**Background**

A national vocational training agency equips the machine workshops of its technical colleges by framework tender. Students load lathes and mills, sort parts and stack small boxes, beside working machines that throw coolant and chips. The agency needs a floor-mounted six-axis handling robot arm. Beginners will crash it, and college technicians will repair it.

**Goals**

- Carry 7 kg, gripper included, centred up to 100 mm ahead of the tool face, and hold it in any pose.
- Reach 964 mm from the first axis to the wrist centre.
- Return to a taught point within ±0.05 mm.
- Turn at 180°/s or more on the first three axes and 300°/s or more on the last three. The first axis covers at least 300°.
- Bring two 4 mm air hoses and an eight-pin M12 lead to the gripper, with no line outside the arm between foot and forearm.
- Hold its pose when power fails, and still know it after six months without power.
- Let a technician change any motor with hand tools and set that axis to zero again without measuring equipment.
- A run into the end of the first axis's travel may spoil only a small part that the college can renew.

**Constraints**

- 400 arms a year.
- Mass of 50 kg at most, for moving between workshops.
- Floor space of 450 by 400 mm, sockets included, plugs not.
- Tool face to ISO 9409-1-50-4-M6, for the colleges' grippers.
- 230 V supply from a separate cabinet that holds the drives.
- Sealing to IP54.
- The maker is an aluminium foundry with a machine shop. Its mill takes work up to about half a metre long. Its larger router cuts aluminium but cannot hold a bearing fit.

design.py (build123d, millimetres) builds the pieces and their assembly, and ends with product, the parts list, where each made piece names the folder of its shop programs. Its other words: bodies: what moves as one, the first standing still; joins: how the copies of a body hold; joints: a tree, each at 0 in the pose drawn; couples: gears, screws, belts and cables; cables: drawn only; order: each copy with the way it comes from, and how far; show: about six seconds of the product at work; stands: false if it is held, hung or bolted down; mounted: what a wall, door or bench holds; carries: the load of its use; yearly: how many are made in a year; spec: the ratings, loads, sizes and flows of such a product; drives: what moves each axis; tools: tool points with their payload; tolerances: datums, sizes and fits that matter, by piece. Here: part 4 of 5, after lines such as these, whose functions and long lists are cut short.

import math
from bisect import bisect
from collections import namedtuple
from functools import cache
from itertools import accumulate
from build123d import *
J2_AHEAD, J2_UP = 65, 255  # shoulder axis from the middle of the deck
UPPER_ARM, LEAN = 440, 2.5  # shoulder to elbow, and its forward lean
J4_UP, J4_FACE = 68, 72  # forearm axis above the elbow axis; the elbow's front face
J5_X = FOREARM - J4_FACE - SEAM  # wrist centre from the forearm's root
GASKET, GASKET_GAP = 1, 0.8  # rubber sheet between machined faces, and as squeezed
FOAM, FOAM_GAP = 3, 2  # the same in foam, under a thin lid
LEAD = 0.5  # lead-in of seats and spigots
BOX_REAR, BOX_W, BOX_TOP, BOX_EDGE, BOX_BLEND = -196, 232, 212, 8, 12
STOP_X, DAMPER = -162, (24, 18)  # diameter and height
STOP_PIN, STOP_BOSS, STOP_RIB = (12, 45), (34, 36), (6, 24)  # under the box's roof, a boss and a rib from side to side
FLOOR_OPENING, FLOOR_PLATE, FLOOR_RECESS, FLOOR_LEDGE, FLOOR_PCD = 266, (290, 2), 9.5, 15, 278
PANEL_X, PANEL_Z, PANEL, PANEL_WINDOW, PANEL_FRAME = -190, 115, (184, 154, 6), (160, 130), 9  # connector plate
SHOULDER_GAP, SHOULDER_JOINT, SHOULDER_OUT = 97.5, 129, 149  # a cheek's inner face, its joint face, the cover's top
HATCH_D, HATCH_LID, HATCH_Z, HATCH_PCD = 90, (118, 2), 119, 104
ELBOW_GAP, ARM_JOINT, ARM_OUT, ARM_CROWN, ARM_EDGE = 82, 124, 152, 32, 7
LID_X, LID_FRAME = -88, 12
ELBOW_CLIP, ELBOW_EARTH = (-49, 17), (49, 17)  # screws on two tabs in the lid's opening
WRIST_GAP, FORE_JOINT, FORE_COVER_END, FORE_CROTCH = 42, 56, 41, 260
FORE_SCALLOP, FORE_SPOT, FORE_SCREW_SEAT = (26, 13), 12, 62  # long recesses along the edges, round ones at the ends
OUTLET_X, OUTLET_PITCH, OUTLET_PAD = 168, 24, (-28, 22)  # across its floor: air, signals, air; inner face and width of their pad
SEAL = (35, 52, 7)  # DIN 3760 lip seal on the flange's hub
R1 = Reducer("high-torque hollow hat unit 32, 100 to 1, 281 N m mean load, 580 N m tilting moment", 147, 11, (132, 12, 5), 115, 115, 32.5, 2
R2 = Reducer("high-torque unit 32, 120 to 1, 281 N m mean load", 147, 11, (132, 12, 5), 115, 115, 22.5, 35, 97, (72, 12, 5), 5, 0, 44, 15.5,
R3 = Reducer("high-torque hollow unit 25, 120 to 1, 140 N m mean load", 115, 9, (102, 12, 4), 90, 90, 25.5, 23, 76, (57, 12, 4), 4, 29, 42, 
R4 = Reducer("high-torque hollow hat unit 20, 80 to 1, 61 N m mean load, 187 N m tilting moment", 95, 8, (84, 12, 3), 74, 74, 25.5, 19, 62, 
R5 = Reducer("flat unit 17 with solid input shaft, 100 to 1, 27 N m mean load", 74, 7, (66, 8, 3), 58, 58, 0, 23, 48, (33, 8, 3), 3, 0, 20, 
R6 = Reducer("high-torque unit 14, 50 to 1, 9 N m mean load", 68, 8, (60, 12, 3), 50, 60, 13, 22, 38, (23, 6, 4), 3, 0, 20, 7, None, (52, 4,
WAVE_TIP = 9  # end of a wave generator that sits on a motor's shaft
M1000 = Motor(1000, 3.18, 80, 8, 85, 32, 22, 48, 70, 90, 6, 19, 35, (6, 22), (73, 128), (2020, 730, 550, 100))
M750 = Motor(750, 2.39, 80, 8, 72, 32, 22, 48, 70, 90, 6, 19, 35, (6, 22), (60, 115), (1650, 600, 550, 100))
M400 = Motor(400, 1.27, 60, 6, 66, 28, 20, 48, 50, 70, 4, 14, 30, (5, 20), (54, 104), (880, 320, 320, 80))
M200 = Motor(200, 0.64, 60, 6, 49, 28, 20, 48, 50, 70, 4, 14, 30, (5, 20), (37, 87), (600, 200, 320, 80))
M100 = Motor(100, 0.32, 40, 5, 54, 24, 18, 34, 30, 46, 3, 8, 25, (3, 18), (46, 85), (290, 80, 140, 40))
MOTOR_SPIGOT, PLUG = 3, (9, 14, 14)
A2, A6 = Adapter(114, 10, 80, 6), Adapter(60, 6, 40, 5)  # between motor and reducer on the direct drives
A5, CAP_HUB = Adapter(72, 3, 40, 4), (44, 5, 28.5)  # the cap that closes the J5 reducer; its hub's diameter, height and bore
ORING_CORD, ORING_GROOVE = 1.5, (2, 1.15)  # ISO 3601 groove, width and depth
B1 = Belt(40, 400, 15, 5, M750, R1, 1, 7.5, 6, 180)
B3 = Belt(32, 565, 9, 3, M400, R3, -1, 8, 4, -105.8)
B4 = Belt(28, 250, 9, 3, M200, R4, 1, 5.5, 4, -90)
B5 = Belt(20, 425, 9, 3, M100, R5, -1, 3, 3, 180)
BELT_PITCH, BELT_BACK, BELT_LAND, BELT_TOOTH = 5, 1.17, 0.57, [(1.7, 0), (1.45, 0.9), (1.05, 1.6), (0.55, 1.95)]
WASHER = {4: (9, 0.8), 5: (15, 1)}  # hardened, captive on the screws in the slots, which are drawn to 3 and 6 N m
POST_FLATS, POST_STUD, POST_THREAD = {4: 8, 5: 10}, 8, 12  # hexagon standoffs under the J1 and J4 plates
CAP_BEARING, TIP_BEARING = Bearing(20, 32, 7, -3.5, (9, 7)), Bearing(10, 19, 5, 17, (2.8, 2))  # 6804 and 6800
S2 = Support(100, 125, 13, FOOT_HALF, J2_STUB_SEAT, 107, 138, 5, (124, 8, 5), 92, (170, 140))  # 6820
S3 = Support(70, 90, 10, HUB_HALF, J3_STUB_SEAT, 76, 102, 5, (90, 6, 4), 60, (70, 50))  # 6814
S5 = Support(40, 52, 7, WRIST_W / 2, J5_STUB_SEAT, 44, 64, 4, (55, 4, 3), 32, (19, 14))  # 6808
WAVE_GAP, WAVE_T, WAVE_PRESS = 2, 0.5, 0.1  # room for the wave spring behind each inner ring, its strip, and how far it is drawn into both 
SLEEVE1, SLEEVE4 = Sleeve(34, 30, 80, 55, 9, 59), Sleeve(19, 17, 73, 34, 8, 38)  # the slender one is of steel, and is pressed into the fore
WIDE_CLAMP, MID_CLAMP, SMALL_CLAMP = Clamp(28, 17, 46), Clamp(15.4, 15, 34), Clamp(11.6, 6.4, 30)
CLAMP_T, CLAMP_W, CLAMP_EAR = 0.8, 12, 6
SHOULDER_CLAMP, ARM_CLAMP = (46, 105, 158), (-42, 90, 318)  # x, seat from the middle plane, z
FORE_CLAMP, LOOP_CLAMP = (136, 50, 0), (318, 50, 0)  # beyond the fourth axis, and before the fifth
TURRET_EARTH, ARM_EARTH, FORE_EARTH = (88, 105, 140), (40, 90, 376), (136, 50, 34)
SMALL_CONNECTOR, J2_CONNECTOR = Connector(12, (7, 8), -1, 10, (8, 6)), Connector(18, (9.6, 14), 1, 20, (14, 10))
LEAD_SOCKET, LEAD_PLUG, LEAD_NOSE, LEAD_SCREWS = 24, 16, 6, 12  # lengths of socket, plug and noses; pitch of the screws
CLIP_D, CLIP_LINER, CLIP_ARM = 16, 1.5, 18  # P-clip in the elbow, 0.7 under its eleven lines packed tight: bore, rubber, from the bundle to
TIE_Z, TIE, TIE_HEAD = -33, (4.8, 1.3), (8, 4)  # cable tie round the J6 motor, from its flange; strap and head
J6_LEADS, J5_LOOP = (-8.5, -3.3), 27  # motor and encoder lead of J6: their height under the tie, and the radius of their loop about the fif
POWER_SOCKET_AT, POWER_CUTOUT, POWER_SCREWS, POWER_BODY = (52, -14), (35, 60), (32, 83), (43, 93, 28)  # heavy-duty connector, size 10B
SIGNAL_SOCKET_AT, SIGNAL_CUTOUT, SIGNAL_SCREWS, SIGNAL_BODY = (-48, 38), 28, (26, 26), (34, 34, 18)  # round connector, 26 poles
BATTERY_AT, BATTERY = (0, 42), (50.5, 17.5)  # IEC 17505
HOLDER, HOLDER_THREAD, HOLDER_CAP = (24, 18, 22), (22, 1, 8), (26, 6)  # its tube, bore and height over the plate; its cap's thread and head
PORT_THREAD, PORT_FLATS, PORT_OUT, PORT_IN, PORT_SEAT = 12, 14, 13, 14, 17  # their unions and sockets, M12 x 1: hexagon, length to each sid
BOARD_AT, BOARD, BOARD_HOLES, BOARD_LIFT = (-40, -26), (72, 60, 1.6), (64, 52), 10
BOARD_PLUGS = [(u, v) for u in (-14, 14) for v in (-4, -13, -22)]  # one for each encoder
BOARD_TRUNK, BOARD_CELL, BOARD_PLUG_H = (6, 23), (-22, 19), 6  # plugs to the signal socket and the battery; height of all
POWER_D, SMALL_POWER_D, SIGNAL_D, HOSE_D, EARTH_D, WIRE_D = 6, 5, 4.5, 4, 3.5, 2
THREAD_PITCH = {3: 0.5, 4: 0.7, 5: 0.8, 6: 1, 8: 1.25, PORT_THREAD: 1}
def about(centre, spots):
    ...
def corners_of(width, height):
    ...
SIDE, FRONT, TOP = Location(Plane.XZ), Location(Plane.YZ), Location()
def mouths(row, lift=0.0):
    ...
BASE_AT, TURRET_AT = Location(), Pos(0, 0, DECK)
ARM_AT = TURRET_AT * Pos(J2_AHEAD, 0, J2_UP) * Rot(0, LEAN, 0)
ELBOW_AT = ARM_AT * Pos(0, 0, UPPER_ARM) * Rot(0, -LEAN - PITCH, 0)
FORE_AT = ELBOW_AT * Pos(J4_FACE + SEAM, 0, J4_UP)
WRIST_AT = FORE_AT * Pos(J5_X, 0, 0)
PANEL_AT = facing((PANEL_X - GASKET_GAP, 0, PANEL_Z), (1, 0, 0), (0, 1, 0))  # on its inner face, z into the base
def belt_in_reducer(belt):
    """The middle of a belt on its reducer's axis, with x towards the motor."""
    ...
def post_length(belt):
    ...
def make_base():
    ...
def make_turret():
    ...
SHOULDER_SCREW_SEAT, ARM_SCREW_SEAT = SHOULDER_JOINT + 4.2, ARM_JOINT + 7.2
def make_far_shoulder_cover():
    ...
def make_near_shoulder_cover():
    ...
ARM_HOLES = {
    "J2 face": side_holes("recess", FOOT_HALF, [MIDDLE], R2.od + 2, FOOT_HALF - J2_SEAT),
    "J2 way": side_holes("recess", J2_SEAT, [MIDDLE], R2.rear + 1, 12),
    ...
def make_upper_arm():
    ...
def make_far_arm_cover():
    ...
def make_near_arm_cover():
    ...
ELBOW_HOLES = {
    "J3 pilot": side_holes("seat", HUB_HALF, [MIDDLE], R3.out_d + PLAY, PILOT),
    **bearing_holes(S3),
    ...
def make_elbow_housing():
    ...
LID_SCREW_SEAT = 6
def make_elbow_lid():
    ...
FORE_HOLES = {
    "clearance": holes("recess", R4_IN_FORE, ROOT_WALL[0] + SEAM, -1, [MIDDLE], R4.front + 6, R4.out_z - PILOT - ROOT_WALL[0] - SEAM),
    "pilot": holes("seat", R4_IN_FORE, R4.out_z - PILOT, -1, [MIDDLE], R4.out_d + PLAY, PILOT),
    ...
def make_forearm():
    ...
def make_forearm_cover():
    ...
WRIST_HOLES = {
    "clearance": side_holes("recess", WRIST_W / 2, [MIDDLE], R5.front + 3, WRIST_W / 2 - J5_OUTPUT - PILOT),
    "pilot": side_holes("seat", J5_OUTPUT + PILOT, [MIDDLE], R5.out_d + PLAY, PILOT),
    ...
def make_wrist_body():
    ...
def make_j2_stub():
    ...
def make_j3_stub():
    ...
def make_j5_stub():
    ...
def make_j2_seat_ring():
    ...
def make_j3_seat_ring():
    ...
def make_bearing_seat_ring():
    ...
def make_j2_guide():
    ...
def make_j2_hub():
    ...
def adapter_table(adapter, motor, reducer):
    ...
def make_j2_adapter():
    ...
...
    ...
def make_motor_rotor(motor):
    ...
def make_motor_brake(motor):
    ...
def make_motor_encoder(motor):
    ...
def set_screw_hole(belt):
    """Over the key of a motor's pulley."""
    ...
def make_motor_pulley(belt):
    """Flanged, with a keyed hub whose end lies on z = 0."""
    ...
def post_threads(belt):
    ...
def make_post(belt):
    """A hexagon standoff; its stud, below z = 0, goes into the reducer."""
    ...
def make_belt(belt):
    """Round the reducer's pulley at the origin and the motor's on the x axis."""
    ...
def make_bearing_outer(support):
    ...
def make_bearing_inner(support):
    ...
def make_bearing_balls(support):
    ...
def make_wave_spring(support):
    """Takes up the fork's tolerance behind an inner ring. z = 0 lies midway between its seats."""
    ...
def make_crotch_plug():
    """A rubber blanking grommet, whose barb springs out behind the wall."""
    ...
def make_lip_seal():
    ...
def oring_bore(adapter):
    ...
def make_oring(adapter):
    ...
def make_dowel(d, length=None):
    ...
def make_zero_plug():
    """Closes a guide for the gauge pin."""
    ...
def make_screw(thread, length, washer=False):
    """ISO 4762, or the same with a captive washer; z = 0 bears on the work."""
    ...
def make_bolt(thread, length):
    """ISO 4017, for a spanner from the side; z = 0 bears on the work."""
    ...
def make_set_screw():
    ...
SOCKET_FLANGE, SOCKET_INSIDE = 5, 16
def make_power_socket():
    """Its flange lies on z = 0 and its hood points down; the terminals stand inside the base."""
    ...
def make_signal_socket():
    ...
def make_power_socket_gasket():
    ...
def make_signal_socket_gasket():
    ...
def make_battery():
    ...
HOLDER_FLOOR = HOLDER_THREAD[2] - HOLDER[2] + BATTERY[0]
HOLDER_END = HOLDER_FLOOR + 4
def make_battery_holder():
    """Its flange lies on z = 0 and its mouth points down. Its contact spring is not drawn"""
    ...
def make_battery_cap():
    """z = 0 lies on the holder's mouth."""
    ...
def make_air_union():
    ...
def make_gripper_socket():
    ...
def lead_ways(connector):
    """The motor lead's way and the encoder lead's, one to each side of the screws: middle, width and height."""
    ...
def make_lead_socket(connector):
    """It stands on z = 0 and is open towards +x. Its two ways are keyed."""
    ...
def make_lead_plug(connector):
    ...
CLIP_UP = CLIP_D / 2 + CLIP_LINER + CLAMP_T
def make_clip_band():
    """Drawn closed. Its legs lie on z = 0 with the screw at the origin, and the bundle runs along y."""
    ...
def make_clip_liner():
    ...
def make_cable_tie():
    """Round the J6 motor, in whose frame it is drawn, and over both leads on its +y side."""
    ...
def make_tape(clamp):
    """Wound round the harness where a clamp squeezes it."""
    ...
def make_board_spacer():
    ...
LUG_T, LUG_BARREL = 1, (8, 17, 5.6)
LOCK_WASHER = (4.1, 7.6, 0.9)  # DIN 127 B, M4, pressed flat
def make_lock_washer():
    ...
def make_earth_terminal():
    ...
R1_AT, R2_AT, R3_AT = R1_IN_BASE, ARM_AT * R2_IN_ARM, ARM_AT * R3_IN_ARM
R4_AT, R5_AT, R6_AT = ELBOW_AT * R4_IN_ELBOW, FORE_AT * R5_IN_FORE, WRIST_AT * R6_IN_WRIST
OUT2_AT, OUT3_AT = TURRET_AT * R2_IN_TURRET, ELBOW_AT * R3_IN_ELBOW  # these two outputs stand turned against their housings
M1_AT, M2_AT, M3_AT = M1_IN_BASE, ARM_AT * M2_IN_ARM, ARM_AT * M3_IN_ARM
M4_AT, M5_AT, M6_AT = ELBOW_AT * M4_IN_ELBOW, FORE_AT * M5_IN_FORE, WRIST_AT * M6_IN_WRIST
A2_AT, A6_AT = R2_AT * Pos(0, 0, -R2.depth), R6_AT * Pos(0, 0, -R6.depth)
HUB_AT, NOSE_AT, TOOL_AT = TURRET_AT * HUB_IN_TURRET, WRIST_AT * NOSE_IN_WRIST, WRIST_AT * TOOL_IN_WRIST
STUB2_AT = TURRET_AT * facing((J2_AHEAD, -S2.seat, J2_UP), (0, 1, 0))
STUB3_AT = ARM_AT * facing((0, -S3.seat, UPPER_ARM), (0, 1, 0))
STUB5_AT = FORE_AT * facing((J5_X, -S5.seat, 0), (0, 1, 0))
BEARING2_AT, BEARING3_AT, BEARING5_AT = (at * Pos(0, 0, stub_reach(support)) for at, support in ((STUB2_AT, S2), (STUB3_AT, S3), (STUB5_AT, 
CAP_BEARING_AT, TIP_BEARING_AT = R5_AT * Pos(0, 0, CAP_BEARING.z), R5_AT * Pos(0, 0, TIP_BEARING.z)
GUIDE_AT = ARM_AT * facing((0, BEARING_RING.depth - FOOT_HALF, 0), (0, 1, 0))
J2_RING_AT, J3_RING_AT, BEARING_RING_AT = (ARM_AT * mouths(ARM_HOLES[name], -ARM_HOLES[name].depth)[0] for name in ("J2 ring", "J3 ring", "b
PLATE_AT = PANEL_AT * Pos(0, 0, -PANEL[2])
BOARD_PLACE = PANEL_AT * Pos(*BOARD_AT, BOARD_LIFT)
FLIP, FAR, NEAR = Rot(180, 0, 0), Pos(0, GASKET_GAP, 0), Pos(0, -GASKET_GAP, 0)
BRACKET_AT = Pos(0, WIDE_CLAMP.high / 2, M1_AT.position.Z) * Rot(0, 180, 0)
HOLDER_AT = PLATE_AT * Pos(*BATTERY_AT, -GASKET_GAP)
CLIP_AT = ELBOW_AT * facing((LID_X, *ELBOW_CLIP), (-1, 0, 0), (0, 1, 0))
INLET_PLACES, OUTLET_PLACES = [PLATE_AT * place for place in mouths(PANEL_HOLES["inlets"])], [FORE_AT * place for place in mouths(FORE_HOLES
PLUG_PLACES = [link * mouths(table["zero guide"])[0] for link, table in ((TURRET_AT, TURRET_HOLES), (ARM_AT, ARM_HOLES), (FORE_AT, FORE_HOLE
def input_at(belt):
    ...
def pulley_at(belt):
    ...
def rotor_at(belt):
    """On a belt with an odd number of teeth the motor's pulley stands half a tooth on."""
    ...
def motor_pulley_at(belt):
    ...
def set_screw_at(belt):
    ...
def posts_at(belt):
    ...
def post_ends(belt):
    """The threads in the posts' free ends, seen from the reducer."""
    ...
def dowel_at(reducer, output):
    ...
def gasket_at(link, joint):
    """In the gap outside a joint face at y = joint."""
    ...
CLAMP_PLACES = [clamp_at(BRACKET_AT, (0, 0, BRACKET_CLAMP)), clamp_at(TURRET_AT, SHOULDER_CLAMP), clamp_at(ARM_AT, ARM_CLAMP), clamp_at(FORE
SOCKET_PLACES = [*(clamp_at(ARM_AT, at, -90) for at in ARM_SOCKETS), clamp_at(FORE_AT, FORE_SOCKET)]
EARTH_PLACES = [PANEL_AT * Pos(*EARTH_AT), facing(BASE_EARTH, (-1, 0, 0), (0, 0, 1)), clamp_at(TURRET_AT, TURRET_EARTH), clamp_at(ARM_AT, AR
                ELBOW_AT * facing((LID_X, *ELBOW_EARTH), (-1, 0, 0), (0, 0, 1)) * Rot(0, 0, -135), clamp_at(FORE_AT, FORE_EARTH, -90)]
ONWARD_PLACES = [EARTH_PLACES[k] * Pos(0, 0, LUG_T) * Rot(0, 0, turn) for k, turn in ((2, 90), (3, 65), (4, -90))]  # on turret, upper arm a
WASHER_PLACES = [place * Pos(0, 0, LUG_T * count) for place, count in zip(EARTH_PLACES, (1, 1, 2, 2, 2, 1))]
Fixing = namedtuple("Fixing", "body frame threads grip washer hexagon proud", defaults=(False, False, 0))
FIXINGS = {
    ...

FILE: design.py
    "Arm clamp screw": Fixing("upper arm", ARM_AT, ARM_HOLES["clamp screws"], CLAMP_T),
    "J2 socket screw": Fixing("upper arm", ARM_AT, ARM_HOLES["J2 socket screws"], J2_CONNECTOR.high),
    "Arm socket screw": Fixing("upper arm", ARM_AT, ARM_HOLES["J3 socket screws"], SMALL_CONNECTOR.high),
    "Arm earth screw": Fixing("upper arm", ARM_AT, ARM_HOLES["earth screw"], 2 * LUG_T + LOCK_WASHER[2]),
    "Far arm cover screw": Fixing("upper arm", ARM_AT, ARM_HOLES["far cover"], ARM_SCREW_SEAT - ARM_JOINT + GASKET_GAP),
    "Near arm cover screw": Fixing("upper arm", ARM_AT, ARM_HOLES["near cover"], ARM_SCREW_SEAT - ARM_JOINT + GASKET_GAP),
    "J3 output screw": Fixing("elbow", OUT3_AT, output_threads(R3)["output"], ELBOW_HOLES["output screws"].depth),
    "J4 reducer screw": Fixing("elbow", ELBOW_AT, ELBOW_HOLES["J4 screws"], R4.flange),
    "J4 plate screw": Fixing("elbow", R4_AT, post_ends(B4), B4.plate, True),
    "J4 motor screw": Fixing("elbow", M4_AT, plate_table(B4)["motor screws"], M200.flange),
    "J4 pulley screw": Fixing("J4 input", input_at(B4), input_threads(R4)["input"], pulley_web(B4)),
    "Elbow clip screw": Fixing("elbow", ELBOW_AT, ELBOW_HOLES["clip screw"], 2 * CLAMP_T),
    "Elbow earth screw": Fixing("elbow", ELBOW_AT, ELBOW_HOLES["earth screw"], 2 * LUG_T + LOCK_WASHER[2]),
    "Elbow lid screw": Fixing("elbow", ELBOW_AT, ELBOW_HOLES["lid screws"], LID_SCREW_SEAT + GASKET_GAP),
    "J4 output screw": Fixing("forearm", R4_AT, output_threads(R4)["output"], FORE_HOLES["output screws"].depth),
    "J5 reducer screw": Fixing("forearm", FORE_AT, FORE_HOLES["J5 screws"], R5.flange + A5.t),
    "J5 plate screw": Fixing("forearm", FORE_AT, FORE_HOLES["motor screws"], B5.plate, True),
    "J5 motor screw": Fixing("forearm", M5_AT, plate_table(B5)["motor screws"], M100.flange),
    "J5 pulley screw": Fixing("J5 input", input_at(B5), input_threads(R5)["input"], pulley_web(B5)),
    "J5 stub screw": Fixing("forearm", FORE_AT, FORE_HOLES["stub screws"], S5.flange_t),
    "Forearm clamp screw": Fixing("forearm", FORE_AT, FORE_HOLES["clamp screws"], CLAMP_T),
    "Loop clamp screw": Fixing("forearm", FORE_AT, FORE_HOLES["loop clamp screws"], CLAMP_T),
    "Forearm socket screw": Fixing("forearm", FORE_AT, FORE_HOLES["J6 socket screws"], SMALL_CONNECTOR.high),
    "Forearm earth screw": Fixing("forearm", FORE_AT, FORE_HOLES["earth screw"], LUG_T + LOCK_WASHER[2]),
    "Far forearm cover screw": Fixing("forearm", FORE_AT, FORE_HOLES["far cover"], FORE_SCREW_SEAT - FORE_JOINT),
    "Near forearm cover screw": Fixing("forearm", FORE_AT, FORE_HOLES["near cover"], FORE_SCREW_SEAT - FORE_JOINT),
    "J5 output screw": Fixing("wrist", R5_AT, output_threads(R5)["output"], WRIST_HOLES["output screws"].depth),
    "J6 reducer screw": Fixing("wrist", R6_AT, housing_threads(R6)["flange"], NOSE_L),
    "J6 adapter screw": Fixing("wrist", R6_AT, housing_threads(R6)["rear"], A6.t),
    "J6 motor screw": Fixing("wrist", A6_AT, adapter_table(A6, M100, R6)["motor screws"], M100.flange),
    "J6 shaft screw": Fixing("J6 input", M6_AT, shaft_thread(M100)["end"], WAVE_TIP - shaft_end(R6)),
    "Nose screw": Fixing("wrist", WRIST_AT, WRIST_HOLES["nose screws"], NOSE_SCREW_SEAT),
    "Flange screw": Fixing("flange", R6_AT, output_threads(R6)["output"], TOOL_HOLES["screws"].depth),
}
SCREW_LENGTHS = (6, 8, 10, 12, 16, 20, 25, 30, 35, 40, 45)


def screw_size(name):
    """Thread, and the longest stock length that has room in the tapped hole and stays near twice the thread."""
    _, _, threads, grip, washer, _, proud = FIXINGS[name]
    grip += WASHER[threads.d][1] if washer else 0
    room = threads.depth + proud - 1.5 * THREAD_PITCH[threads.d] * (threads.kind == "tap")
    return threads.d, max((n for n in SCREW_LENGTHS if n - grip <= min(room, 2 * threads.d + 2)), default=SCREW_LENGTHS[0])


def screws(name):
    _, frame, threads, grip, washer, hexagon, _ = FIXINGS[name]
    screw = make_bolt(*screw_size(name)) if hexagon else make_screw(*screw_size(name), washer)
    return [frame * place * screw for place in mouths(threads, grip)]


if __name__ == "__main__":
    assembly = Compound(children=[
        BASE_AT * make_base(),  # Base-1
        Pos(0, 0, FLOOR_RECESS - (FOAM_GAP + FOAM) / 2) * make_floor_gasket(),  # Floor gasket-1
        Pos(0, 0, FLOOR_RECESS - FOAM_GAP - FLOOR_PLATE[1]) * make_floor_plate(),  # Floor plate-1
        Pos(STOP_X, 0, BOX_TOP + DAMPER[1] - STOP_PIN[1]) * make_dowel(*STOP_PIN),  # Stop pin-1
        Pos(STOP_X, 0, BOX_TOP) * make_stop_damper(),  # Stop damper-1
        PANEL_AT * Pos(0, 0, (GASKET_GAP - GASKET) / 2) * make_panel_gasket(),  # Panel gasket-1
        PLATE_AT * make_connector_plate(),  # Connector plate-1
        PLATE_AT * Pos(*POWER_SOCKET_AT, -(GASKET_GAP + GASKET) / 2) * make_power_socket_gasket(),  # Power socket gasket-1
        PLATE_AT * Pos(*POWER_SOCKET_AT, -GASKET_GAP) * make_power_socket(),  # Power socket-1
        *[PLATE_AT * Pos(*at, -(GASKET_GAP + GASKET) / 2) * make_signal_socket_gasket() for at in (SIGNAL_SOCKET_AT, BATTERY_AT)],  # Signal socket gasket
        PLATE_AT * Pos(*SIGNAL_SOCKET_AT, -GASKET_GAP) * make_signal_socket(),  # Signal socket-1
        BOARD_PLACE * make_encoder_board(),  # Encoder board-1
        *[PANEL_AT * Pos(*spot) * make_board_spacer() for spot in about(BOARD_AT, corners_of(*BOARD_HOLES))],  # Board spacer
        HOLDER_AT * make_battery_holder(),  # Battery holder-1
        HOLDER_AT * Pos(0, 0, HOLDER_FLOOR - BATTERY[0]) * make_battery(),  # Battery-1
        HOLDER_AT * Pos(0, 0, -HOLDER[2]) * make_battery_cap(),  # Battery cap-1
        *[place * make_air_union() for place in INLET_PLACES[::2] + OUTLET_PLACES[::2]],  # Air union
        *[place * make_gripper_socket() for place in (INLET_PLACES[1], OUTLET_PLACES[1])],  # Gripper socket
        *[place * make_earth_terminal() for place in EARTH_PLACES + ONWARD_PLACES],  # Earth terminal
        *[place * make_lock_washer() for place in WASHER_PLACES],  # Lock washer
        BRACKET_AT * make_harness_bracket(),  # Harness bracket-1
        *[place * make_wide_clamp() for place in CLAMP_PLACES[:3]],  # Wide clamp
        *[place * make_tape(WIDE_CLAMP) for place in CLAMP_PLACES[:3]],  # Wide tape
        SOCKET_PLACES[0] * make_lead_socket(J2_CONNECTOR),  # J2 lead socket-1
        SOCKET_PLACES[0] * make_lead_plug(J2_CONNECTOR),  # J2 lead plug-1
        *[place * make_lead_socket(SMALL_CONNECTOR) for place in SOCKET_PLACES[1:]],  # Lead socket
        *[place * make_lead_plug(SMALL_CONNECTOR) for place in SOCKET_PLACES[1:]],  # Lead plug
        *[place * make_zero_plug() for place in PLUG_PLACES],  # Zero plug
        TURRET_AT * make_turret(),  # Turret-1
        TURRET_AT * Pos(0, 0, HATCH_Z + (FOAM_GAP - FOAM) / 2) * make_hatch_gasket(),  # Hatch gasket-1
        TURRET_AT * Pos(0, 0, HATCH_Z + FOAM_GAP) * make_turret_lid(),  # Turret lid-1
        R1_AT * Pos(0, 0, R1.out_z) * make_j1_sleeve(),  # J1 sleeve-1
        *[gasket_at(TURRET_AT, y) * gasket for gasket in [make_shoulder_gasket()] for y in (SHOULDER_JOINT, -SHOULDER_JOINT)],  # Shoulder gasket
        TURRET_AT * FAR * make_far_shoulder_cover(),  # Far shoulder cover-1
        TURRET_AT * NEAR * make_near_shoulder_cover(),  # Near shoulder cover-1
        ARM_AT * make_upper_arm(),  # Upper arm-1
        J2_RING_AT * make_j2_seat_ring(),  # J2 seat ring-1
        J3_RING_AT * make_j3_seat_ring(),  # J3 seat ring-1
        BEARING_RING_AT * make_bearing_seat_ring(),  # Bearing seat ring-1
        GUIDE_AT * make_j2_guide(),  # J2 guide-1
        *[gasket_at(ARM_AT, y) * gasket for gasket in [make_arm_gasket()] for y in (ARM_JOINT, -ARM_JOINT)],  # Arm gasket
        ARM_AT * FAR * make_far_arm_cover(),  # Far arm cover-1
        ARM_AT * NEAR * make_near_arm_cover(),  # Near arm cover-1
        ELBOW_AT * make_elbow_housing(),  # Elbow housing-1
        CLIP_AT * make_clip_band(),  # Clip band-1
        CLIP_AT * make_clip_liner(),  # Clip liner-1
        ELBOW_AT * FRONT * Pos(0, 0, LID_X - (GASKET_GAP + GASKET) / 2) * make_elbow_gasket(),  # Elbow gasket-1
        ELBOW_AT * Pos(-GASKET_GAP, 0, 0) * make_elbow_lid(),  # Elbow lid-1
        FORE_AT * make_forearm(),  # Forearm-1
        R4_AT * Pos(0, 0, R4.out_z) * make_j4_sleeve(),  # J4 sleeve-1
        R4_AT * Pos(0, 0, R4.out_z - SLEEVE4.length) * make_j4_bush(),  # J4 bush-1
        FORE_AT * FRONT * Pos(0, 0, FORE_CROTCH + 0.4) * make_crotch_plug(),  # Crotch plug-1
        CLAMP_PLACES[3] * make_mid_clamp(),  # Mid clamp-1
        CLAMP_PLACES[3] * make_tape(MID_CLAMP),  # Mid tape-1
        CLAMP_PLACES[4] * make_small_clamp(),  # Small clamp-1
        CLAMP_PLACES[4] * make_tape(SMALL_CLAMP),  # Small tape-1
        *[gasket_at(link, -FORE_JOINT) * gasket for gasket in [make_forearm_gasket()] for link in (FORE_AT * FLIP, FORE_AT)],  # Forearm gasket
        *[link * make_forearm_cover() for link in (FORE_AT, FORE_AT * FLIP)],  # Forearm cover
        WRIST_AT * make_wrist_body(),  # Wrist body-1
        NOSE_AT * make_nose_housing(),  # Nose housing-1
        NOSE_AT * Pos(0, 0, NOSE_L - SEAL[2] - LEAD) * make_lip_seal(),  # Lip seal-1
        TOOL_AT * make_tool_flange(),  # Tool flange-1
        R1_AT * make_reducer_housing(R1),  # J1 reducer housing-1
        R1_AT * make_reducer_output(R1),  # J1 reducer output-1
        input_at(B1) * make_reducer_input(R1),  # J1 wave generator-1
        dowel_at(R1, R1_AT) * make_dowel(R1.dowel),  # J1 dowel-1
        M1_AT * make_motor_stator(M750),  # J1 motor stator-1
        rotor_at(B1) * make_motor_rotor(M750),  # J1 motor rotor-1
        M1_AT * make_motor_brake(M750),  # J1 motor brake-1
        M1_AT * make_motor_encoder(M750),  # J1 motor encoder-1
        M1_AT * make_j1_motor_plate(),  # J1 motor plate-1
        motor_pulley_at(B1) * make_motor_pulley(B1),  # J1 motor pulley-1
        set_screw_at(B1) * make_set_screw(),  # Set screw-1
        pulley_at(B1) * make_j1_reducer_pulley(),  # J1 reducer pulley-1
        R1_AT * belt_in_reducer(B1) * make_belt(B1),  # J1 belt-1
        *[place * make_post(B1) for place in posts_at(B1)],  # J1 post
        R2_AT * make_reducer_housing(R2),  # J2 reducer housing-1
        OUT2_AT * make_reducer_output(R2),  # J2 reducer output-1
        R2_AT * Rot(0, 0, 180) * make_reducer_input(R2),  # J2 wave generator-1
        dowel_at(R2, OUT2_AT) * make_dowel(R2.dowel),  # J2 dowel-1
        OUT2_AT * Pos(0, 0, R2.out_z) * make_end_cap(),  # J2 end cap-1
        M2_AT * make_motor_stator(M1000),  # J2 motor stator-1
        M2_AT * make_motor_rotor(M1000),  # J2 motor rotor-1
        M2_AT * make_motor_brake(M1000),  # J2 motor brake-1
        M2_AT * make_motor_encoder(M1000),  # J2 motor encoder-1
        A2_AT * make_j2_adapter(),  # J2 adapter-1
        A2_AT * Pos(0, 0, A2.spigot_l / 2) * make_oring(A2),  # J2 O-ring-1
        HUB_AT * make_j2_hub(),  # J2 hub-1
        STUB2_AT * make_j2_stub(),  # J2 stub-1
        BEARING2_AT * Pos(0, 0, -WAVE_GAP / 2) * make_wave_spring(S2),  # J2 wave spring-1
        BEARING2_AT * make_bearing_outer(S2),  # J2 bearing outer ring-1
        BEARING2_AT * make_bearing_inner(S2),  # J2 bearing inner ring-1
        BEARING2_AT * make_bearing_balls(S2),  # J2 bearing balls-1
        R3_AT * make_reducer_housing(R3),  # J3 reducer housing-1
        OUT3_AT * make_reducer_output(R3),  # J3 reducer output-1
        input_at(B3) * make_reducer_input(R3),  # J3 wave generator-1
        dowel_at(R3, OUT3_AT) * make_dowel(R3.dowel),  # J3 dowel-1
        M3_AT * make_motor_stator(M400),  # J3 motor stator-1
        rotor_at(B3) * make_motor_rotor(M400),  # J3 motor rotor-1
        M3_AT * make_motor_brake(M400),  # J3 motor brake-1
        M3_AT * make_motor_encoder(M400),  # J3 motor encoder-1
        M3_AT * make_j3_motor_plate(),  # J3 motor plate-1
        motor_pulley_at(B3) * make_motor_pulley(B3),  # J3 motor pulley-1
        set_screw_at(B3) * make_set_screw(),  # Set screw-2
        pulley_at(B3) * make_j3_reducer_pulley(),  # J3 reducer pulley-1
        R3_AT * belt_in_reducer(B3) * make_belt(B3),  # J3 belt-1
        STUB3_AT * make_j3_stub(),  # J3 stub-1
        BEARING3_AT * Pos(0, 0, -WAVE_GAP / 2) * make_wave_spring(S3),  # J3 wave spring-1
        BEARING3_AT * make_bearing_outer(S3),  # J3 bearing outer ring-1
        BEARING3_AT * make_bearing_inner(S3),  # J3 bearing inner ring-1
        BEARING3_AT * make_bearing_balls(S3),  # J3 bearing balls-1
        R4_AT * make_reducer_housing(R4),  # J4 reducer housing-1
        R4_AT * make_reducer_output(R4),  # J4 reducer output-1
        input_at(B4) * make_reducer_input(R4),  # J4 wave generator-1
        dowel_at(R4, R4_AT) * make_dowel(R4.dowel),  # J4 dowel-1
        M4_AT * make_motor_stator(M200),  # J4 motor stator-1
        rotor_at(B4) * make_motor_rotor(M200),  # J4 motor rotor-1
        M4_AT * make_motor_brake(M200),  # J4 motor brake-1
        M4_AT * make_motor_encoder(M200),  # J4 motor encoder-1
        M4_AT * make_j4_motor_plate(),  # J4 motor plate-1
        motor_pulley_at(B4) * make_motor_pulley(B4),  # J4 motor pulley-1
        set_screw_at(B4) * make_set_screw(),  # Set screw-3

        pulley_at(B4) * make_j4_reducer_pulley(),  # J4 reducer pulley-1
        R4_AT * belt_in_reducer(B4) * make_belt(B4),  # J4 belt-1
        *[place * make_post(B4) for place in posts_at(B4)],  # J4 post
        R5_AT * make_reducer_housing(R5),  # J5 reducer housing-1
        R5_AT * make_reducer_output(R5),  # J5 reducer output-1
        input_at(B5) * make_reducer_input(R5),  # J5 wave generator-1
        dowel_at(R5, R5_AT) * make_dowel(R5.dowel),  # J5 dowel-1
        R5_AT * make_j5_cap(),  # J5 cap-1
        R5_AT * Pos(0, 0, A5.spigot_l / 2) * make_oring(A5),  # J5 O-ring-1
        CAP_BEARING_AT * make_bearing_outer(CAP_BEARING),  # J5 cap bearing outer ring-1
        CAP_BEARING_AT * make_bearing_inner(CAP_BEARING),  # J5 cap bearing inner ring-1
        CAP_BEARING_AT * make_bearing_balls(CAP_BEARING),  # J5 cap bearing balls-1
        TIP_BEARING_AT * make_bearing_outer(TIP_BEARING),  # J5 tip bearing outer ring-1
        TIP_BEARING_AT * make_bearing_inner(TIP_BEARING),  # J5 tip bearing inner ring-1
        TIP_BEARING_AT * make_bearing_balls(TIP_BEARING),  # J5 tip bearing balls-1
        M5_AT * make_motor_stator(M100),  # J5 motor stator-1
        rotor_at(B5) * make_motor_rotor(M100),  # J5 motor rotor-1
        M5_AT * make_motor_brake(M100),  # J5 motor brake-1
        M5_AT * make_motor_encoder(M100),  # J5 motor encoder-1
        M5_AT * make_j5_motor_plate(),  # J5 motor plate-1
        motor_pulley_at(B5) * make_motor_pulley(B5),  # J5 motor pulley-1
        set_screw_at(B5) * make_set_screw(),  # Set screw-4
        pulley_at(B5) * make_j5_reducer_pulley(),  # J5 reducer pulley-1
        R5_AT * belt_in_reducer(B5) * make_belt(B5),  # J5 belt-1
        STUB5_AT * make_j5_stub(),  # J5 stub-1
        BEARING5_AT * Pos(0, 0, -WAVE_GAP / 2) * make_wave_spring(S5),  # J5 wave spring-1
        BEARING5_AT * make_bearing_outer(S5),  # J5 bearing outer ring-1
        BEARING5_AT * make_bearing_inner(S5),  # J5 bearing inner ring-1
        BEARING5_AT * make_bearing_balls(S5),  # J5 bearing balls-1
        R6_AT * make_reducer_housing(R6),  # J6 reducer housing-1
        R6_AT * make_reducer_output(R6),  # J6 reducer output-1
        R6_AT * Rot(0, 0, 90) * make_reducer_input(R6),  # J6 wave generator-1
        dowel_at(R6, R6_AT) * make_dowel(R6.dowel),  # J6 dowel-1
        M6_AT * make_motor_stator(M100),  # J6 motor stator-1
        M6_AT * make_motor_rotor(M100),  # J6 motor rotor-1
        M6_AT * make_motor_brake(M100),  # J6 motor brake-1
        M6_AT * make_motor_encoder(M100),  # J6 motor encoder-1
        M6_AT * Pos(0, 0, TIE_Z) * make_cable_tie(),  # Cable tie-1
        A6_AT * make_j6_adapter(),  # J6 adapter-1
        A6_AT * Pos(0, 0, A6.spigot_l / 2) * make_oring(A6),  # J6 O-ring-1
        *screws("J1 reducer screw"),  # J1 reducer screw
        *screws("J1 plate screw"),  # J1 plate screw
        *screws("J1 motor screw"),  # J1 motor screw
        *screws("J1 pulley screw"),  # J1 pulley screw
        *screws("Bracket screw"),  # Bracket screw
        *screws("Base clamp screw"),  # Base clamp screw
        *screws("Floor screw"),  # Floor screw
        *screws("Panel screw"),  # Panel screw
        *screws("Power socket screw"),  # Power socket screw
        *screws("Signal socket screw"),  # Signal socket screw
        *screws("Board screw"),  # Board screw
        *screws("Battery holder screw"),  # Battery holder screw
        *screws("Earth screw"),  # Earth screw
        *screws("Base earth screw"),  # Base earth screw
        *screws("Turret earth screw"),  # Turret earth screw
        *screws("J1 output screw"),  # J1 output screw
        *screws("Turret lid screw"),  # Turret lid screw
        *screws("J2 output screw"),  # J2 output screw
        *screws("J2 hub screw"),  # J2 hub screw
        *screws("J2 stub screw"),  # J2 stub screw
        *screws("Shoulder clamp screw"),  # Shoulder clamp screw
        *screws("Far shoulder cover screw"),  # Far shoulder cover screw
        *screws("Near shoulder cover screw"),  # Near shoulder cover screw
        *screws("J2 reducer screw"),  # J2 reducer screw
        *screws("J2 adapter screw"),  # J2 adapter screw
        *screws("J2 motor screw"),  # J2 motor screw
        *screws("J2 shaft screw"),  # J2 shaft screw
        *screws("J3 reducer screw"),  # J3 reducer screw
        *screws("J3 plate screw"),  # J3 plate screw
        *screws("J3 motor screw"),  # J3 motor screw
        *screws("J3 pulley screw"),  # J3 pulley screw
        *screws("J3 stub screw"),  # J3 stub screw
        *screws("Arm clamp screw"),  # Arm clamp screw
        *screws("J2 socket screw"),  # J2 socket screw
        *screws("Arm socket screw"),  # Arm socket screw
        *screws("Arm earth screw"),  # Arm earth screw
        *screws("Far arm cover screw"),  # Far arm cover screw
        *screws("Near arm cover screw"),  # Near arm cover screw
        *screws("J3 output screw"),  # J3 output screw
        *screws("J4 reducer screw"),  # J4 reducer screw
        *screws("J4 plate screw"),  # J4 plate screw
        *screws("J4 motor screw"),  # J4 motor screw
        *screws("J4 pulley screw"),  # J4 pulley screw
        *screws("Elbow clip screw"),  # Elbow clip screw
        *screws("Elbow earth screw"),  # Elbow earth screw
        *screws("Elbow lid screw"),  # Elbow lid screw
        *screws("J4 output screw"),  # J4 output screw
        *screws("J5 reducer screw"),  # J5 reducer screw
        *screws("J5 plate screw"),  # J5 plate screw
        *screws("J5 motor screw"),  # J5 motor screw
        *screws("J5 pulley screw"),  # J5 pulley screw
        *screws("J5 stub screw"),  # J5 stub screw
        *screws("Forearm clamp screw"),  # Forearm clamp screw
        *screws("Loop clamp screw"),  # Loop clamp screw
        *screws("Forearm socket screw"),  # Forearm socket screw
        *screws("Forearm earth screw"),  # Forearm earth screw
        *screws("Far forearm cover screw"),  # Far forearm cover screw
        *screws("Near forearm cover screw"),  # Near forearm cover screw
        *screws("J5 output screw"),  # J5 output screw
        *screws("J6 reducer screw"),  # J6 reducer screw
        *screws("J6 adapter screw"),  # J6 adapter screw
        *screws("J6 motor screw"),  # J6 motor screw
        *screws("J6 shaft screw"),  # J6 shaft screw
        *screws("Nose screw"),  # Nose screw
        *screws("Flange screw"),  # Flange screw
    ])


# ======== Wiring


def spot(frame, *point):
    return Plane(frame).from_local_coords(point)


def way(frame, sign=1):
    return [round(sign * v, 5) + 0 for v in Plane(frame).z_dir]


def place_of(point):
    return [round(v, 3) for v in point]


FRAMES = {"base": BASE_AT, "turret": TURRET_AT, "upper arm": ARM_AT, "elbow": ELBOW_AT, "forearm": FORE_AT, "wrist": WRIST_AT}


def on(link, *points):
    """Corners of a cable's way, in a link's own frame."""
    return [(link, spot(FRAMES[link], *p)) for p in points]


def local(corner):
    link, point = corner
    return Plane(FRAMES[link]).to_local_coords(point)


def through_clamp(clamp, at, *others):
    """Corners in line with an upright run through a clamp, at other heights."""
    return [(at[0], -at[1] - clamp.high / 2, z) for z in others]


# The middle of the harness. It is clamped on each side of every joint that twists it, and each lead leaves it only beyond the clamp on its motor's own link.
CLIP_X, CLIP_Y, FORE_Y = LID_X - CLIP_UP, ELBOW_CLIP[0] + CLIP_ARM, -FORE_CLAMP[1] - MID_CLAMP.high / 2
TRUNK = [*on("base", (0, 0, 62)), *on("turret", (0, 0, 74), *through_clamp(WIDE_CLAMP, SHOULDER_CLAMP, 74, 171), (J2_AHEAD, -129, 196), (J2_AHEAD, -129, J2_UP + 12)),
         *on("upper arm", (0, -66, 37), (-20, -66, 130), (ARM_CLAMP[0], -63, 204), *through_clamp(WIDE_CLAMP, ARM_CLAMP, 266, 345), (0, -118, 400), (0, -118, UPPER_ARM)),
         *on("elbow", (0, -49, 0), (-55, -46, -8), (CLIP_X, CLIP_Y, -14), (CLIP_X, CLIP_Y, 48), (-45, 0, J4_UP)), *on("forearm", (40, 0, 0), (108, FORE_Y, 0), (OUTLET_X, FORE_Y, 0))]
PAST_SHOULDER_CLAMP, PAST_ARM_CLAMP, PAST_CLIP, PAST_FORE_CLAMP = 3, 10, 16, 20  # numbers of its corners
TRUNK_TWIST = {6: -11, 17: 32}  # beyond these corners the bundle is turned, to lie square in its next clamp
Strand = namedtuple("Strand", "d colour slots lane")  # its places in the bundle: in the wide clamps, in the clip, in the J4 sleeve; how far to the side its service loop lies in the base
MOTOR_LEADS = {2: Strand(POWER_D, "black", [(10.3, 5)], 46), 3: Strand(POWER_D, "black", [(-10.3, 5)], 53), 4: Strand(SMALL_POWER_D, "black", [(4.7, 4.7), (1.7, 5.3)], 60),
               5: Strand(SMALL_POWER_D, "black", [(-2.6, 0), (-1.2, 0.6), (0.1, 3.3)], 66), 6: Strand(SMALL_POWER_D, "black", [(-7.7, 0), (-5.4, -1.6), (-4.4, -1.2)], 72)}
ENCODER_LEADS = {axis: Strand(SIGNAL_D, "green", slots, lane) for axis, slots, lane in (
    (2, [(9.8, -4.4)], -66), (3, [(-9.8, -4.4)], -72), (4, [(7.5, 0), (5.2, 2.7)], -48), (5, [(-4.8, 4.4), (-5.1, 2.8), (-4.6, 3.5)], -54), (6, [(-4.8, -4.4), (-2.8, -5.1), (-1.3, -4.8)], -60))}
GRIPPER_LINES = [Strand(HOSE_D, "blue", [(2.6, 0), (2.8, -0.4), (4.9, -3.5)], 84), Strand(SIGNAL_D, "grey", [(0, -4.6), (1.4, -5.7), (1.4, -1.2)], 78),
                 Strand(HOSE_D, "blue", [(0, 4.4), (-2.4, 5.6), (4.5, 4)], 90)]
EARTHS = [Strand(EARTH_D, "yellow", [(4.8, -4.6), (5.1, -3.8)], 96), Strand(EARTH_D, "yellow", [(11.6, 0), (6.3, -0.8), (5.1, 0.3)], 96)]  # the spans take these in turn


def along_trunk(strand):
    """One cable's corners along the trunk. It comes to the first of them from the front."""
    axes, corners = [Vector(0, 0, 1), Vector(0, 1, 0)], []
    for k, (link, point) in enumerate(TRUNK):
        arrive = (point - TRUNK[k - 1][1]).normalized() if k else Vector(-1, 0, 0)
        leave = (TRUNK[k + 1][1] - point).normalized() if k + 1 < len(TRUNK) else arrive
        u, v = strand.slots[:bisect((PAST_CLIP - 2, PAST_CLIP + 1), k) + 1][-1]
        mitre, offset = (arrive + leave).normalized(), axes[0] * u + axes[1] * v
        corners.append((link, point + offset - arrive * (offset.dot(mitre) / arrive.dot(mitre))))
        axes = [(axis - (arrive + leave) * (axis.dot(leave) / (1 + arrive.dot(leave)))).rotate(Axis((0, 0, 0), leave), TRUNK_TWIST.get(k, 0)) for axis in axes]
    return corners


def service_loop(strand, start):
    """From a terminal, past the J1 motor and back to the trunk: the connector plate comes out by 150 before any lead is taut."""
    foot, front, level = along_trunk(strand)[0][1], 30 + abs(strand.lane) / 2, min(start.Z, 140)
    return on("base", start, (-158, start.Y, start.Z), (-144, strand.lane, level), (front, strand.lane, foot.Z), (front, foot.Y, foot.Z))


def cable(d, finish, corners):
    """A cable through corners, each rounded to a little over three diameters."""
    heading = [(b - a).normalized() for (_, a), (_, b) in zip(corners, corners[1:])]
    through = [(corners[0][0], corners[0][1], heading[0])]
    for (link, point), arrive, leave in zip(corners[1:], heading, heading[1:]):
        turn = math.acos(max(-1, min(1, arrive.dot(leave))))
        run = max(3.3 * d * math.tan(turn / 2), 4)
        through += [(link, point - arrive * run, arrive), (link, point + leave * run, leave)]
    through.append((corners[-1][0], corners[-1][1], heading[-1]))
    return {"d": d, "finish": finish, "through": [[link, place_of(point), place_of(along)] for link, point, along in through]}


def into_plug(link, frame, motor, encoder, side_way, run):
    """The last straight of a lead, into its plug from along side_way of the motor's frame."""
    middle = Vector((motor.cap if encoder else motor.frame) / 2 + PLUG[0] / 2, 0, -motor.plugs[encoder])
    face = middle + Vector([s * size / 2 for s, size in zip(side_way, PLUG)])
    return [(link, spot(frame, *(face + Vector(side_way) * run))), (link, spot(frame, *face))]


def behind_panel(*points):
    return [("base", spot(PANEL_AT, *p)) for p in points]


PLUG_TOP, SOCKET_TOP = BOARD_LIFT + BOARD[2] + BOARD_PLUG_H, SOCKET_INSIDE - PANEL[2]
TRUNK_AT, CELL_AT = about(BOARD_AT, (BOARD_TRUNK, BOARD_CELL))
POWER_POLES = [spot(PLATE_AT, u, v, SOCKET_INSIDE) for u, v in about(POWER_SOCKET_AT, [(a * 6, b * 9) for a in (-1, 1) for b in (-1, 0, 1)])]
EARTH_POLES = [spot(PLATE_AT, u, v, SOCKET_INSIDE) for u, v in about(POWER_SOCKET_AT, [(0, -22), (0, 22)])]
ENCODER_PLUGS = [spot(PANEL_AT, u, v, PLUG_TOP) for u, v in about(BOARD_AT, BOARD_PLUGS)]
TRUNK_LEAD = behind_panel((*SIGNAL_SOCKET_AT, SOCKET_TOP), (*SIGNAL_SOCKET_AT, 40), (*TRUNK_AT, 40), (*TRUNK_AT, PLUG_TOP))


def battery_lead(pole):
    (u, v), (plug_u, plug_v), high = BATTERY_AT, CELL_AT, 43 + pole
    return behind_panel((u + 4 * pole, v, HOLDER_END - GASKET_GAP - PANEL[2]), (u + 4 * pole, v, high), (plug_u - pole, plug_v, high), (plug_u - pole, plug_v, PLUG_TOP))


def into_terminal(link, place, run):
    """The last straight of an earth wire."""
    return [(link, spot(place, 0, LUG_BARREL[1] + ahead, LUG_BARREL[2] / 2)) for ahead in (run, 0)]


def in_line(corner, height):
    """A corner of an upright run, moved along it."""
    return on(corner[0], (local(corner).X, local(corner).Y, height))


def earth_wires():
    """From the power socket to the connector plate, and to the base; from there, a wire from each link to the next.
    Each passes the clamp on both sides of its joint before it turns to a terminal, so that two of them lie in the clamps of turret, upper arm and elbow."""
    (outer, edge), (low, high), links = map(along_trunk, EARTHS), EARTH_POLES, ("base", "base", "turret", "upper arm", "elbow", "forearm")
    plate, base, turret, arm, elbow, forearm = (into_terminal(*end) for end in zip(links, EARTH_PLACES, (14, 20, 14, 14, 14, 22)))
    from_turret, from_arm, from_elbow = (into_terminal(*end)[::-1] for end in zip(links[2:], ONWARD_PLACES, (0, 14, 14)))
    return [on("base", high, high + Vector(16, 0, 0), plate[0][1] + Vector(24, 0, 0)) + plate,
            on("base", low, (-20, low.Y, low.Z), (-20, low.Y, 40), (-130, base[0][1].Y, 40)) + base,
            base[::-1] + service_loop(EARTHS[0], base[0][1])[2:] + outer[:PAST_SHOULDER_CLAMP + 1] + on("turret", (65, -141, 191), (91, -130, 195)) + turret,
            from_turret[:1] + in_line(edge[PAST_SHOULDER_CLAMP], TURRET_EARTH[2]) + edge[PAST_SHOULDER_CLAMP:PAST_ARM_CLAMP + 1] + on("upper arm", (-6, -107, 375)) + arm,
            from_arm + on("upper arm", (-6, -122, 325), (-16, -127, 289)) + in_line(outer[PAST_ARM_CLAMP], 290) + outer[PAST_ARM_CLAMP:PAST_CLIP] + in_line(outer[PAST_CLIP], 38) + on("elbow", (-90, -5, 34)) + elbow,
            from_elbow + on("elbow", (-95, 0, 0)) + in_line(edge[PAST_CLIP], -3) + edge[PAST_CLIP:-1] + on("forearm", (149, -52, 0), (172, -41, 10)) + forearm]


def at_socket(axis, encoder, end, run):
    """The last straight of a lead into a lead socket (end -1) or into its plug (end 1)."""
    link, place, connector = {2: ("upper arm", 0, J2_CONNECTOR), 3: ("upper arm", 1, SMALL_CONNECTOR), 6: ("forearm", 2, SMALL_CONNECTOR)}[axis]
    face, (y, *_) = end * LEAD_SOCKET / 2 + LEAD_PLUG * (end > 0), lead_ways(connector)[encoder]
    return [(link, spot(SOCKET_PLACES[place], face + end * out, y, connector.high / 2)) for out in (run, 0)]


def j1_lead(encoder):
    start, tail = (ENCODER_PLUGS if encoder else POWER_POLES)[0], into_plug("base", M1_AT, M750, encoder, (0, 1 if encoder else -1, 0), 88)
    turn = tail[0][1]
    return on("base", start, (-40, start.Y, start.Z), (-40, turn.Y, turn.Z)) + tail


def lead(axis, encoder):
    """From the power socket or the encoder board to the motor of J4 or J5, or to the lead socket of J2, J3 or J6."""
    strand = (ENCODER_LEADS if encoder else MOTOR_LEADS)[axis]
    last, trunk = {2: PAST_ARM_CLAMP, 3: PAST_ARM_CLAMP, 4: PAST_CLIP}.get(axis, PAST_FORE_CLAMP), along_trunk(strand)
    corners, (x, y, z) = service_loop(strand, (ENCODER_PLUGS if encoder else POWER_POLES)[axis - 1]) + trunk[:last], local(trunk[last])
    if axis in (2, 3):
        tail = at_socket(axis, encoder, -1, (33 if axis == 2 else 23) - 4 * encoder)
        return corners + on("upper arm", (x, y, local(tail[0]).Z)) + tail
    if axis == 4:
        tail, high, back = into_plug("elbow", M4_AT, M200, encoder, (0, 1, 0), 30 - 7 * encoder), 50 - 6 * encoder, CLIP_X - 3 * (not encoder)
        _, far, low = local(tail[0])
        return corners + on("elbow", (x, y, high), (back, far, high), (back, far, low)) + tail
    if axis == 6:
        return corners + trunk[last:] + at_socket(axis, encoder, -1, 20)
    if encoder:
        tail = into_plug("forearm", M5_AT, M100, 1, (0, 0, -1), 18)
        return corners + trunk[last:] + tail
    tail = into_plug("forearm", M5_AT, M100, 0, (0, 1, 0), 22)
    return corners + trunk[last:] + on("forearm", (local(tail[0]).X, -40, local(tail[0]).Z)) + tail


def own_lead(axis, encoder):
    """Plugged and locked at its motor on the bench; its other end is led out to the lead socket."""
    start = at_socket(axis, encoder, 1, 14)[::-1]
    x, y, _ = local(start[0])
    if axis == 2:
        inside = -17 - 7 * encoder
        return start + on("upper arm", (inside, -90 + 4 * encoder, 243), (inside, -44, 204), *[(-56, -44, 140)] * encoder) + into_plug("upper arm", M2_AT, M1000, encoder, (0, 1, 0), 70)
    if axis == 3 and encoder:
        return start + into_plug("upper arm", M3_AT, M400, 1, (0, 0, -1), 70)
    if axis == 3:
        tail = into_plug("upper arm", M3_AT, M400, 0, (0, -1, 0), 34)
        return start + on("upper arm", (x + 12, -70, 243), (x + 5, -30, local(tail[0]).Z)) + tail
    r, high, d, tail = J5_LOOP, J6_LEADS[encoder], SIGNAL_D if encoder else SMALL_POWER_D, into_plug("wrist", M6_AT, M100, encoder, (0, 1, 0), 16.5)
    clamp, across, beside, loop = -LOOP_CLAMP[1] - SMALL_CLAMP.high / 2, 2.5 if encoder else -2.5, -(M100.frame + d) / 2, -60 - 5 * encoder
    dive, turn, back, top = -8 + 5 * encoder, 45 + 3 * encoder, beside - 5 if encoder else local(tail[0]).Y, local(tail[0]).Z + 8 * encoder
    corners = on("forearm", (LOOP_CLAMP[0] - 10, clamp, across), (LOOP_CLAMP[0] + 13, clamp, across), (J5_X - 28, loop, -r), (J5_X + r, loop, -r), (J5_X + r, loop, r), (J5_X + dive, loop, r),
                 (J5_X + dive, loop, high))  # the loop about the stub takes up the fifth axis's turn
    corners += on("wrist", (dive, beside, high), *[(29, beside, high)] * encoder, (turn, back, high), (turn, back, top), *[(-5, beside, top)] * encoder)
    return start[:1] + corners + tail


def gripper_line(k):
    """From its inlet on the connector plate to its outlet on the forearm."""
    strand, end = GRIPPER_LINES[k], [("forearm", spot(OUTLET_PLACES[k], 0, 0, -PORT_IN - run)) for run in (15 + 7 * k, 0)]
    return service_loop(strand, spot(INLET_PLACES[k], 0, 0, -PORT_IN)) + along_trunk(strand) + end


def cables():
    sizes = {(axis, encoder): (SIGNAL_D, "green") if encoder else (POWER_D if axis < 4 else SMALL_POWER_D, "black") for axis in range(1, 7) for encoder in (0, 1)}
    runs = [*((*size, lead(axis, encoder) if axis > 1 else j1_lead(encoder)) for (axis, encoder), size in sizes.items()),
            *((*size, own_lead(axis, encoder)) for (axis, encoder), size in sizes.items() if axis in (2, 3, 6)),
            *((strand.d, strand.colour, gripper_line(k)) for k, strand in enumerate(GRIPPER_LINES)), *((EARTH_D, EARTHS[0].colour, wire) for wire in earth_wires()),
            (POWER_D, "grey", TRUNK_LEAD), (WIRE_D, "red", battery_lead(1)), (WIRE_D, "black", battery_lead(-1))]
    return [cable(d, f"{colour} rubber", corners) for d, colour, corners in runs]


# ======== The product


def copies(name, count=None):
    return [f"{name}-{k + 1}" for k in range(count or len(FIXINGS[name].threads.points))]


def made(name, material, finish):
    return {name: {"folder": name.lower().replace(" ", "_"), "material": material, "finish": finish}}


def male(d, start, end, pitch=None):
    """A thread on a bought piece's z axis."""
    return [{"male": True, "d": d, "pitch": pitch or THREAD_PITCH[d], "from": [0, 0, start], "to": [0, 0, end]}]


def bought(name, what, material, finish, grams, table=None, others=()):
    threads = [{"male": False, "d": row.d, "pitch": THREAD_PITCH[row.d], "from": place_of(p), "to": place_of(p - row.out * row.depth)} for row in (table or {}).values() for p in row.points]
    threads += others
    return {name: {"bought": what, "material": material, "finish": finish, "grams": grams, **({"threads": threads} if threads else {})}}


def put(names, towards, travel):
    return {"put": [names] if isinstance(names, str) else names, "from": towards, "travel": travel}


def drive_in(name, depth=10):
    """Screws come along their own axis, from depth beyond their length."""
    _, frame, threads, *_ = FIXINGS[name]
    return put(copies(name), way(frame * mouths(threads)[0]), screw_size(name)[1] + depth)


def unit(axis):
    return [f"J{axis} reducer housing-1", f"J{axis} reducer output-1", f"J{axis} wave generator-1"]


def servo(axis):
    return [f"J{axis} motor {part}-1" for part in ("stator", "rotor", "brake", "encoder")]


def bearing(name):
    return [f"{name} bearing {part}-1" for part in ("outer ring", "inner ring", "balls")]


ORANGE = "#d9530a paint"
REDUCERS, MOTORS = dict(enumerate((R1, R2, R3, R4, R5, R6), 1)), dict(enumerate((M750, M1000, M400, M200, M100, M100), 1))
REDUCER_AT, MOTOR_AT = dict(enumerate((R1_AT, R2_AT, R3_AT, R4_AT, R5_AT, R6_AT), 1)), dict(enumerate((M1_AT, M2_AT, M3_AT, M4_AT, M5_AT, M6_AT), 1))
BELTS, SUPPORTS, ADAPTERS = {1: B1, 3: B3, 4: B4, 5: B5}, {2: S2, 3: S3, 5: S5}, {2: A2, 5: A5, 6: A6}
LINKS = ("base", "turret", "upper arm", "elbow", "forearm", "wrist", "flange")
CARRIER = {1: "base", 2: "upper arm", 3: "upper arm", 4: "elbow", 5: "forearm", 6: "wrist"}  # of each motor and reducer housing
DRIVEN = {1: "turret", 2: "turret", 3: "elbow", 4: "forearm", 5: "wrist", 6: "flange"}  # on each reducer's output
ON_OUTPUT = {1: "Turret", 2: "J2 hub", 3: "Elbow housing", 4: "Forearm", 5: "Wrist body", 6: "Tool flange"}  # the piece that is screwed to it
UP, DOWN, TO_FAR, TO_NEAR, TO_REAR, AHEAD = [0, 0, 1], [0, 0, -1], [0, 1, 0], [0, -1, 0], [-1, 0, 0], way(R4_AT)
AXES = {  # direction, range from the pose as drawn, ratio, rated torque after the gear's losses of 30 to 45%, peak torque as the reducer allows it, speed
    1: (UP, (-170, 170), 100, 140, 430, 240),
    2: (TO_FAR, (-98, 135), 120, 265, 459, 200),
    3: (TO_FAR, (-182, 74), 120, 91, 217, 270),
    4: (AHEAD, (-195, 195), 80, 30, 90, 370),
    5: (TO_FAR, (-135, 135), 100, 21, 37, 370),
    6: (AHEAD, (-360, 360), 50, 9, 23, 600),
}

# The controller's limits on J2, J3 and J5 lie 2 to 3 degrees short of where the links meet, at any roll of the forearm.
# Stretched level, with 7 kg centred 100 off the flange, J2 holds 196 N m, J3 76 and J5 17.6.
# Belt pull at the motor's peak: J1 225 N on 15 mm, J3 150 N, J4 86 N and J5 60 N on 9 mm.
# Each motor is drawn back in its slots by a spring balance, with just this pull, while its screws are tightened.
# The J5 belt puts 95 N on the cap's bearing and 35 N on the tip's, at up to 6170 rpm.

PIECES = {}
# The castings are heat treated to T6. Their machined faces are masked from the paint, so that screws earth the cast covers.
# Floor plate and turret lid are not earthed: only sheathed cables pass them.
for name in ("Base", "Turret", "Far shoulder cover", "Near shoulder cover", "Upper arm", "Far arm cover", "Near arm cover", "Elbow housing", "Elbow lid", "Forearm", "Forearm cover", "Wrist body"):
    PIECES |= made(name, "aluminium A356", ORANGE)
for name in ("J5 cap", "J2 hub", "J2 stub", "J3 stub", "J5 stub", "J2 adapter", "J6 adapter", *(f"J{axis} reducer pulley" for axis in BELTS)):
    PIECES |= made(name, "aluminium 6061-T6", "aluminium")
for axis in BELTS:
    PIECES |= made(f"J{axis} motor plate", "mild steel S235", "zinc steel")
for name in ("Wide clamp", "Mid clamp", "Small clamp"):
    PIECES |= made(name, "steel DC01", "zinc steel")
for name in ("Shoulder gasket", "Arm gasket", "Forearm gasket", "Panel gasket", "Elbow gasket"):
    PIECES |= made(name, "rubber NBR", "black rubber")
for name in ("Floor plate", "Turret lid"):
    PIECES |= made(name, "aluminium 5052-H32", ORANGE)
PIECES |= made("J1 sleeve", "acetal (POM)", "white plastic") | made("J4 sleeve", "stainless steel 303", "bright steel")
PIECES |= made("Stop damper", "TPU", "#d9530a plastic") | made("Hatch gasket", "foam", "black rubber") | made("Floor gasket", "foam", "black rubber")
PIECES |= made("Connector plate", "aluminium 5052-H32", "aluminium") | made("Harness bracket", "aluminium 6063-T6", "aluminium")
PIECES |= made("Nose housing", "aluminium 6061-T6", ORANGE) | made("Tool flange", "stainless steel 303", "bright steel") | made("Encoder board", "FR4", "green plastic")
for name in ("J2 seat ring", "J3 seat ring", "Bearing seat ring"):
    PIECES |= made(name, "aluminium 6061-T6", "aluminium")
for name in ("J2 guide", "J4 bush"):
    PIECES |= made(name, "acetal (POM)", "white plastic")
for axis, reducer in REDUCERS.items():
    what, motor = f"strain wave reducer with crossed roller output bearing, {reducer.name}", MOTORS[axis]
    PIECES |= bought(f"J{axis} reducer housing", what, "alloy steel", "grey steel", reducer.grams[0], housing_threads(reducer))
    PIECES |= bought(f"J{axis} reducer output", what, "bearing steel", "bright steel", reducer.grams[1], output_threads(reducer))
    PIECES |= bought(f"J{axis} wave generator", what, "alloy steel", "bright steel", reducer.grams[2], input_threads(reducer))
    PIECES[f"J{axis} dowel"] = {"bought": f"ISO2338 {reducer.dowel}x{2 * reducer.dowel}"}
    top = max(-(-ratio * speed // 600) * 100 for other, (_, _, ratio, _, _, speed) in AXES.items() if MOTORS[other] is motor)  # rpm at the axes' limits
    what = f"AC servo motor 230 V {motor.watts} W {motor.torque} N m, {motor.frame} frame, up to {top} rpm, with shaft seal, screw-locked plugs, 24 V holding brake and 17 bit multi-turn absolute encoder"
    for part, material, finish, grams in zip(("stator", "rotor", "brake", "encoder"), ("aluminium", "steel", "steel", "PBT"), ("black paint", "bright steel", "dark grey paint", "black plastic"), motor.grams):
        PIECES |= bought(f"J{axis} motor {part}", what, material, finish, grams, shaft_thread(motor) if part == "rotor" else None)
for axis, belt in BELTS.items():
    PIECES |= bought(f"J{axis} motor pulley", f"timing pulley HTD 5M, {belt.teeth} teeth, {belt.width} mm belt, bore {belt.motor.shaft}, keyway", "aluminium 6061", "aluminium", round(belt.teeth ** 2 / 14), {"set screw": set_screw_hole(belt)})
    PIECES |= bought(f"J{axis} belt", f"timing belt round-tooth 5 mm, {belt.width} wide, endless, {belt.length} long, {belt.length // BELT_PITCH} teeth", "rubber", "black rubber", round(belt.width * belt.length / 300))
    PIECES[f"J{axis} belt"]["flexible"] = True
for axis, belt in ((1, B1), (4, B4)):
    thread, length = belt.reducer.rear_ring[2], post_length(belt)
    PIECES |= bought(f"J{axis} post", f"male-female hexagon standoff M{thread} x {length:g} + {POST_STUD}, {POST_FLATS[thread]} across flats, steel", "steel", "zinc steel",
                     round(POST_FLATS[thread] ** 2 * length / 150), post_threads(belt), male(thread, 0, -POST_STUD))
for name, size in (("J2", S2), ("J3", S3), ("J5", S5), ("J5 cap", CAP_BEARING), ("J5 tip", TIP_BEARING)):  # their lip seals, which close the forks' running gaps and the J5 gear, are not drawn
    what = f"sealed deep groove ball bearing 68{size.d // 5 * (size.d > 10):02d}-2RS, {size.d} x {size.od} x {size.width}"
    PIECES |= bought(f"{name} bearing outer ring", what, "bearing steel", "ground steel", size.grams[0]) | bought(f"{name} bearing inner ring", what, "bearing steel", "ground steel", size.grams[1])
    PIECES |= bought(f"{name} bearing balls", what, "steel balls in a brass cage", "brass", round(size.grams[0] / 4))
for axis, support in SUPPORTS.items():
    PIECES |= bought(f"J{axis} wave spring", f"wave spring {support.shoulder - 1} x {support.d + 0.5} x {WAVE_T}, 3.5 high when free", "spring steel", "bright steel", round(support.d ** 2 / 3000, 1))
    PIECES[f"J{axis} wave spring"]["flexible"] = True
for axis, adapter in ADAPTERS.items():
    PIECES[f"J{axis} O-ring"] = {"bought": f"ORING {oring_bore(adapter):g}x{ORING_CORD}"}
for name, fixing in FIXINGS.items():
    thread, length = screw_size(name)
    PIECES[name] = {"bought": f"ISO{4017 if fixing.hexagon else 4762} M{thread}x{length}", "finish": "blackened steel"}
    if fixing.washer:
        wide, thick = WASHER[thread]
        PIECES |= bought(name, f"socket cap screw M{thread} x {length} with captive washer {wide} x {thick}, 300 HV (ISO 10644)", "steel", "blackened steel", round(thread ** 2 * (length + 14) / 150, 1),
                         others=male(thread, 0, thick - length))
PIECES["Stop pin"] = {"bought": "ISO2338 {}x{}".format(*STOP_PIN)}
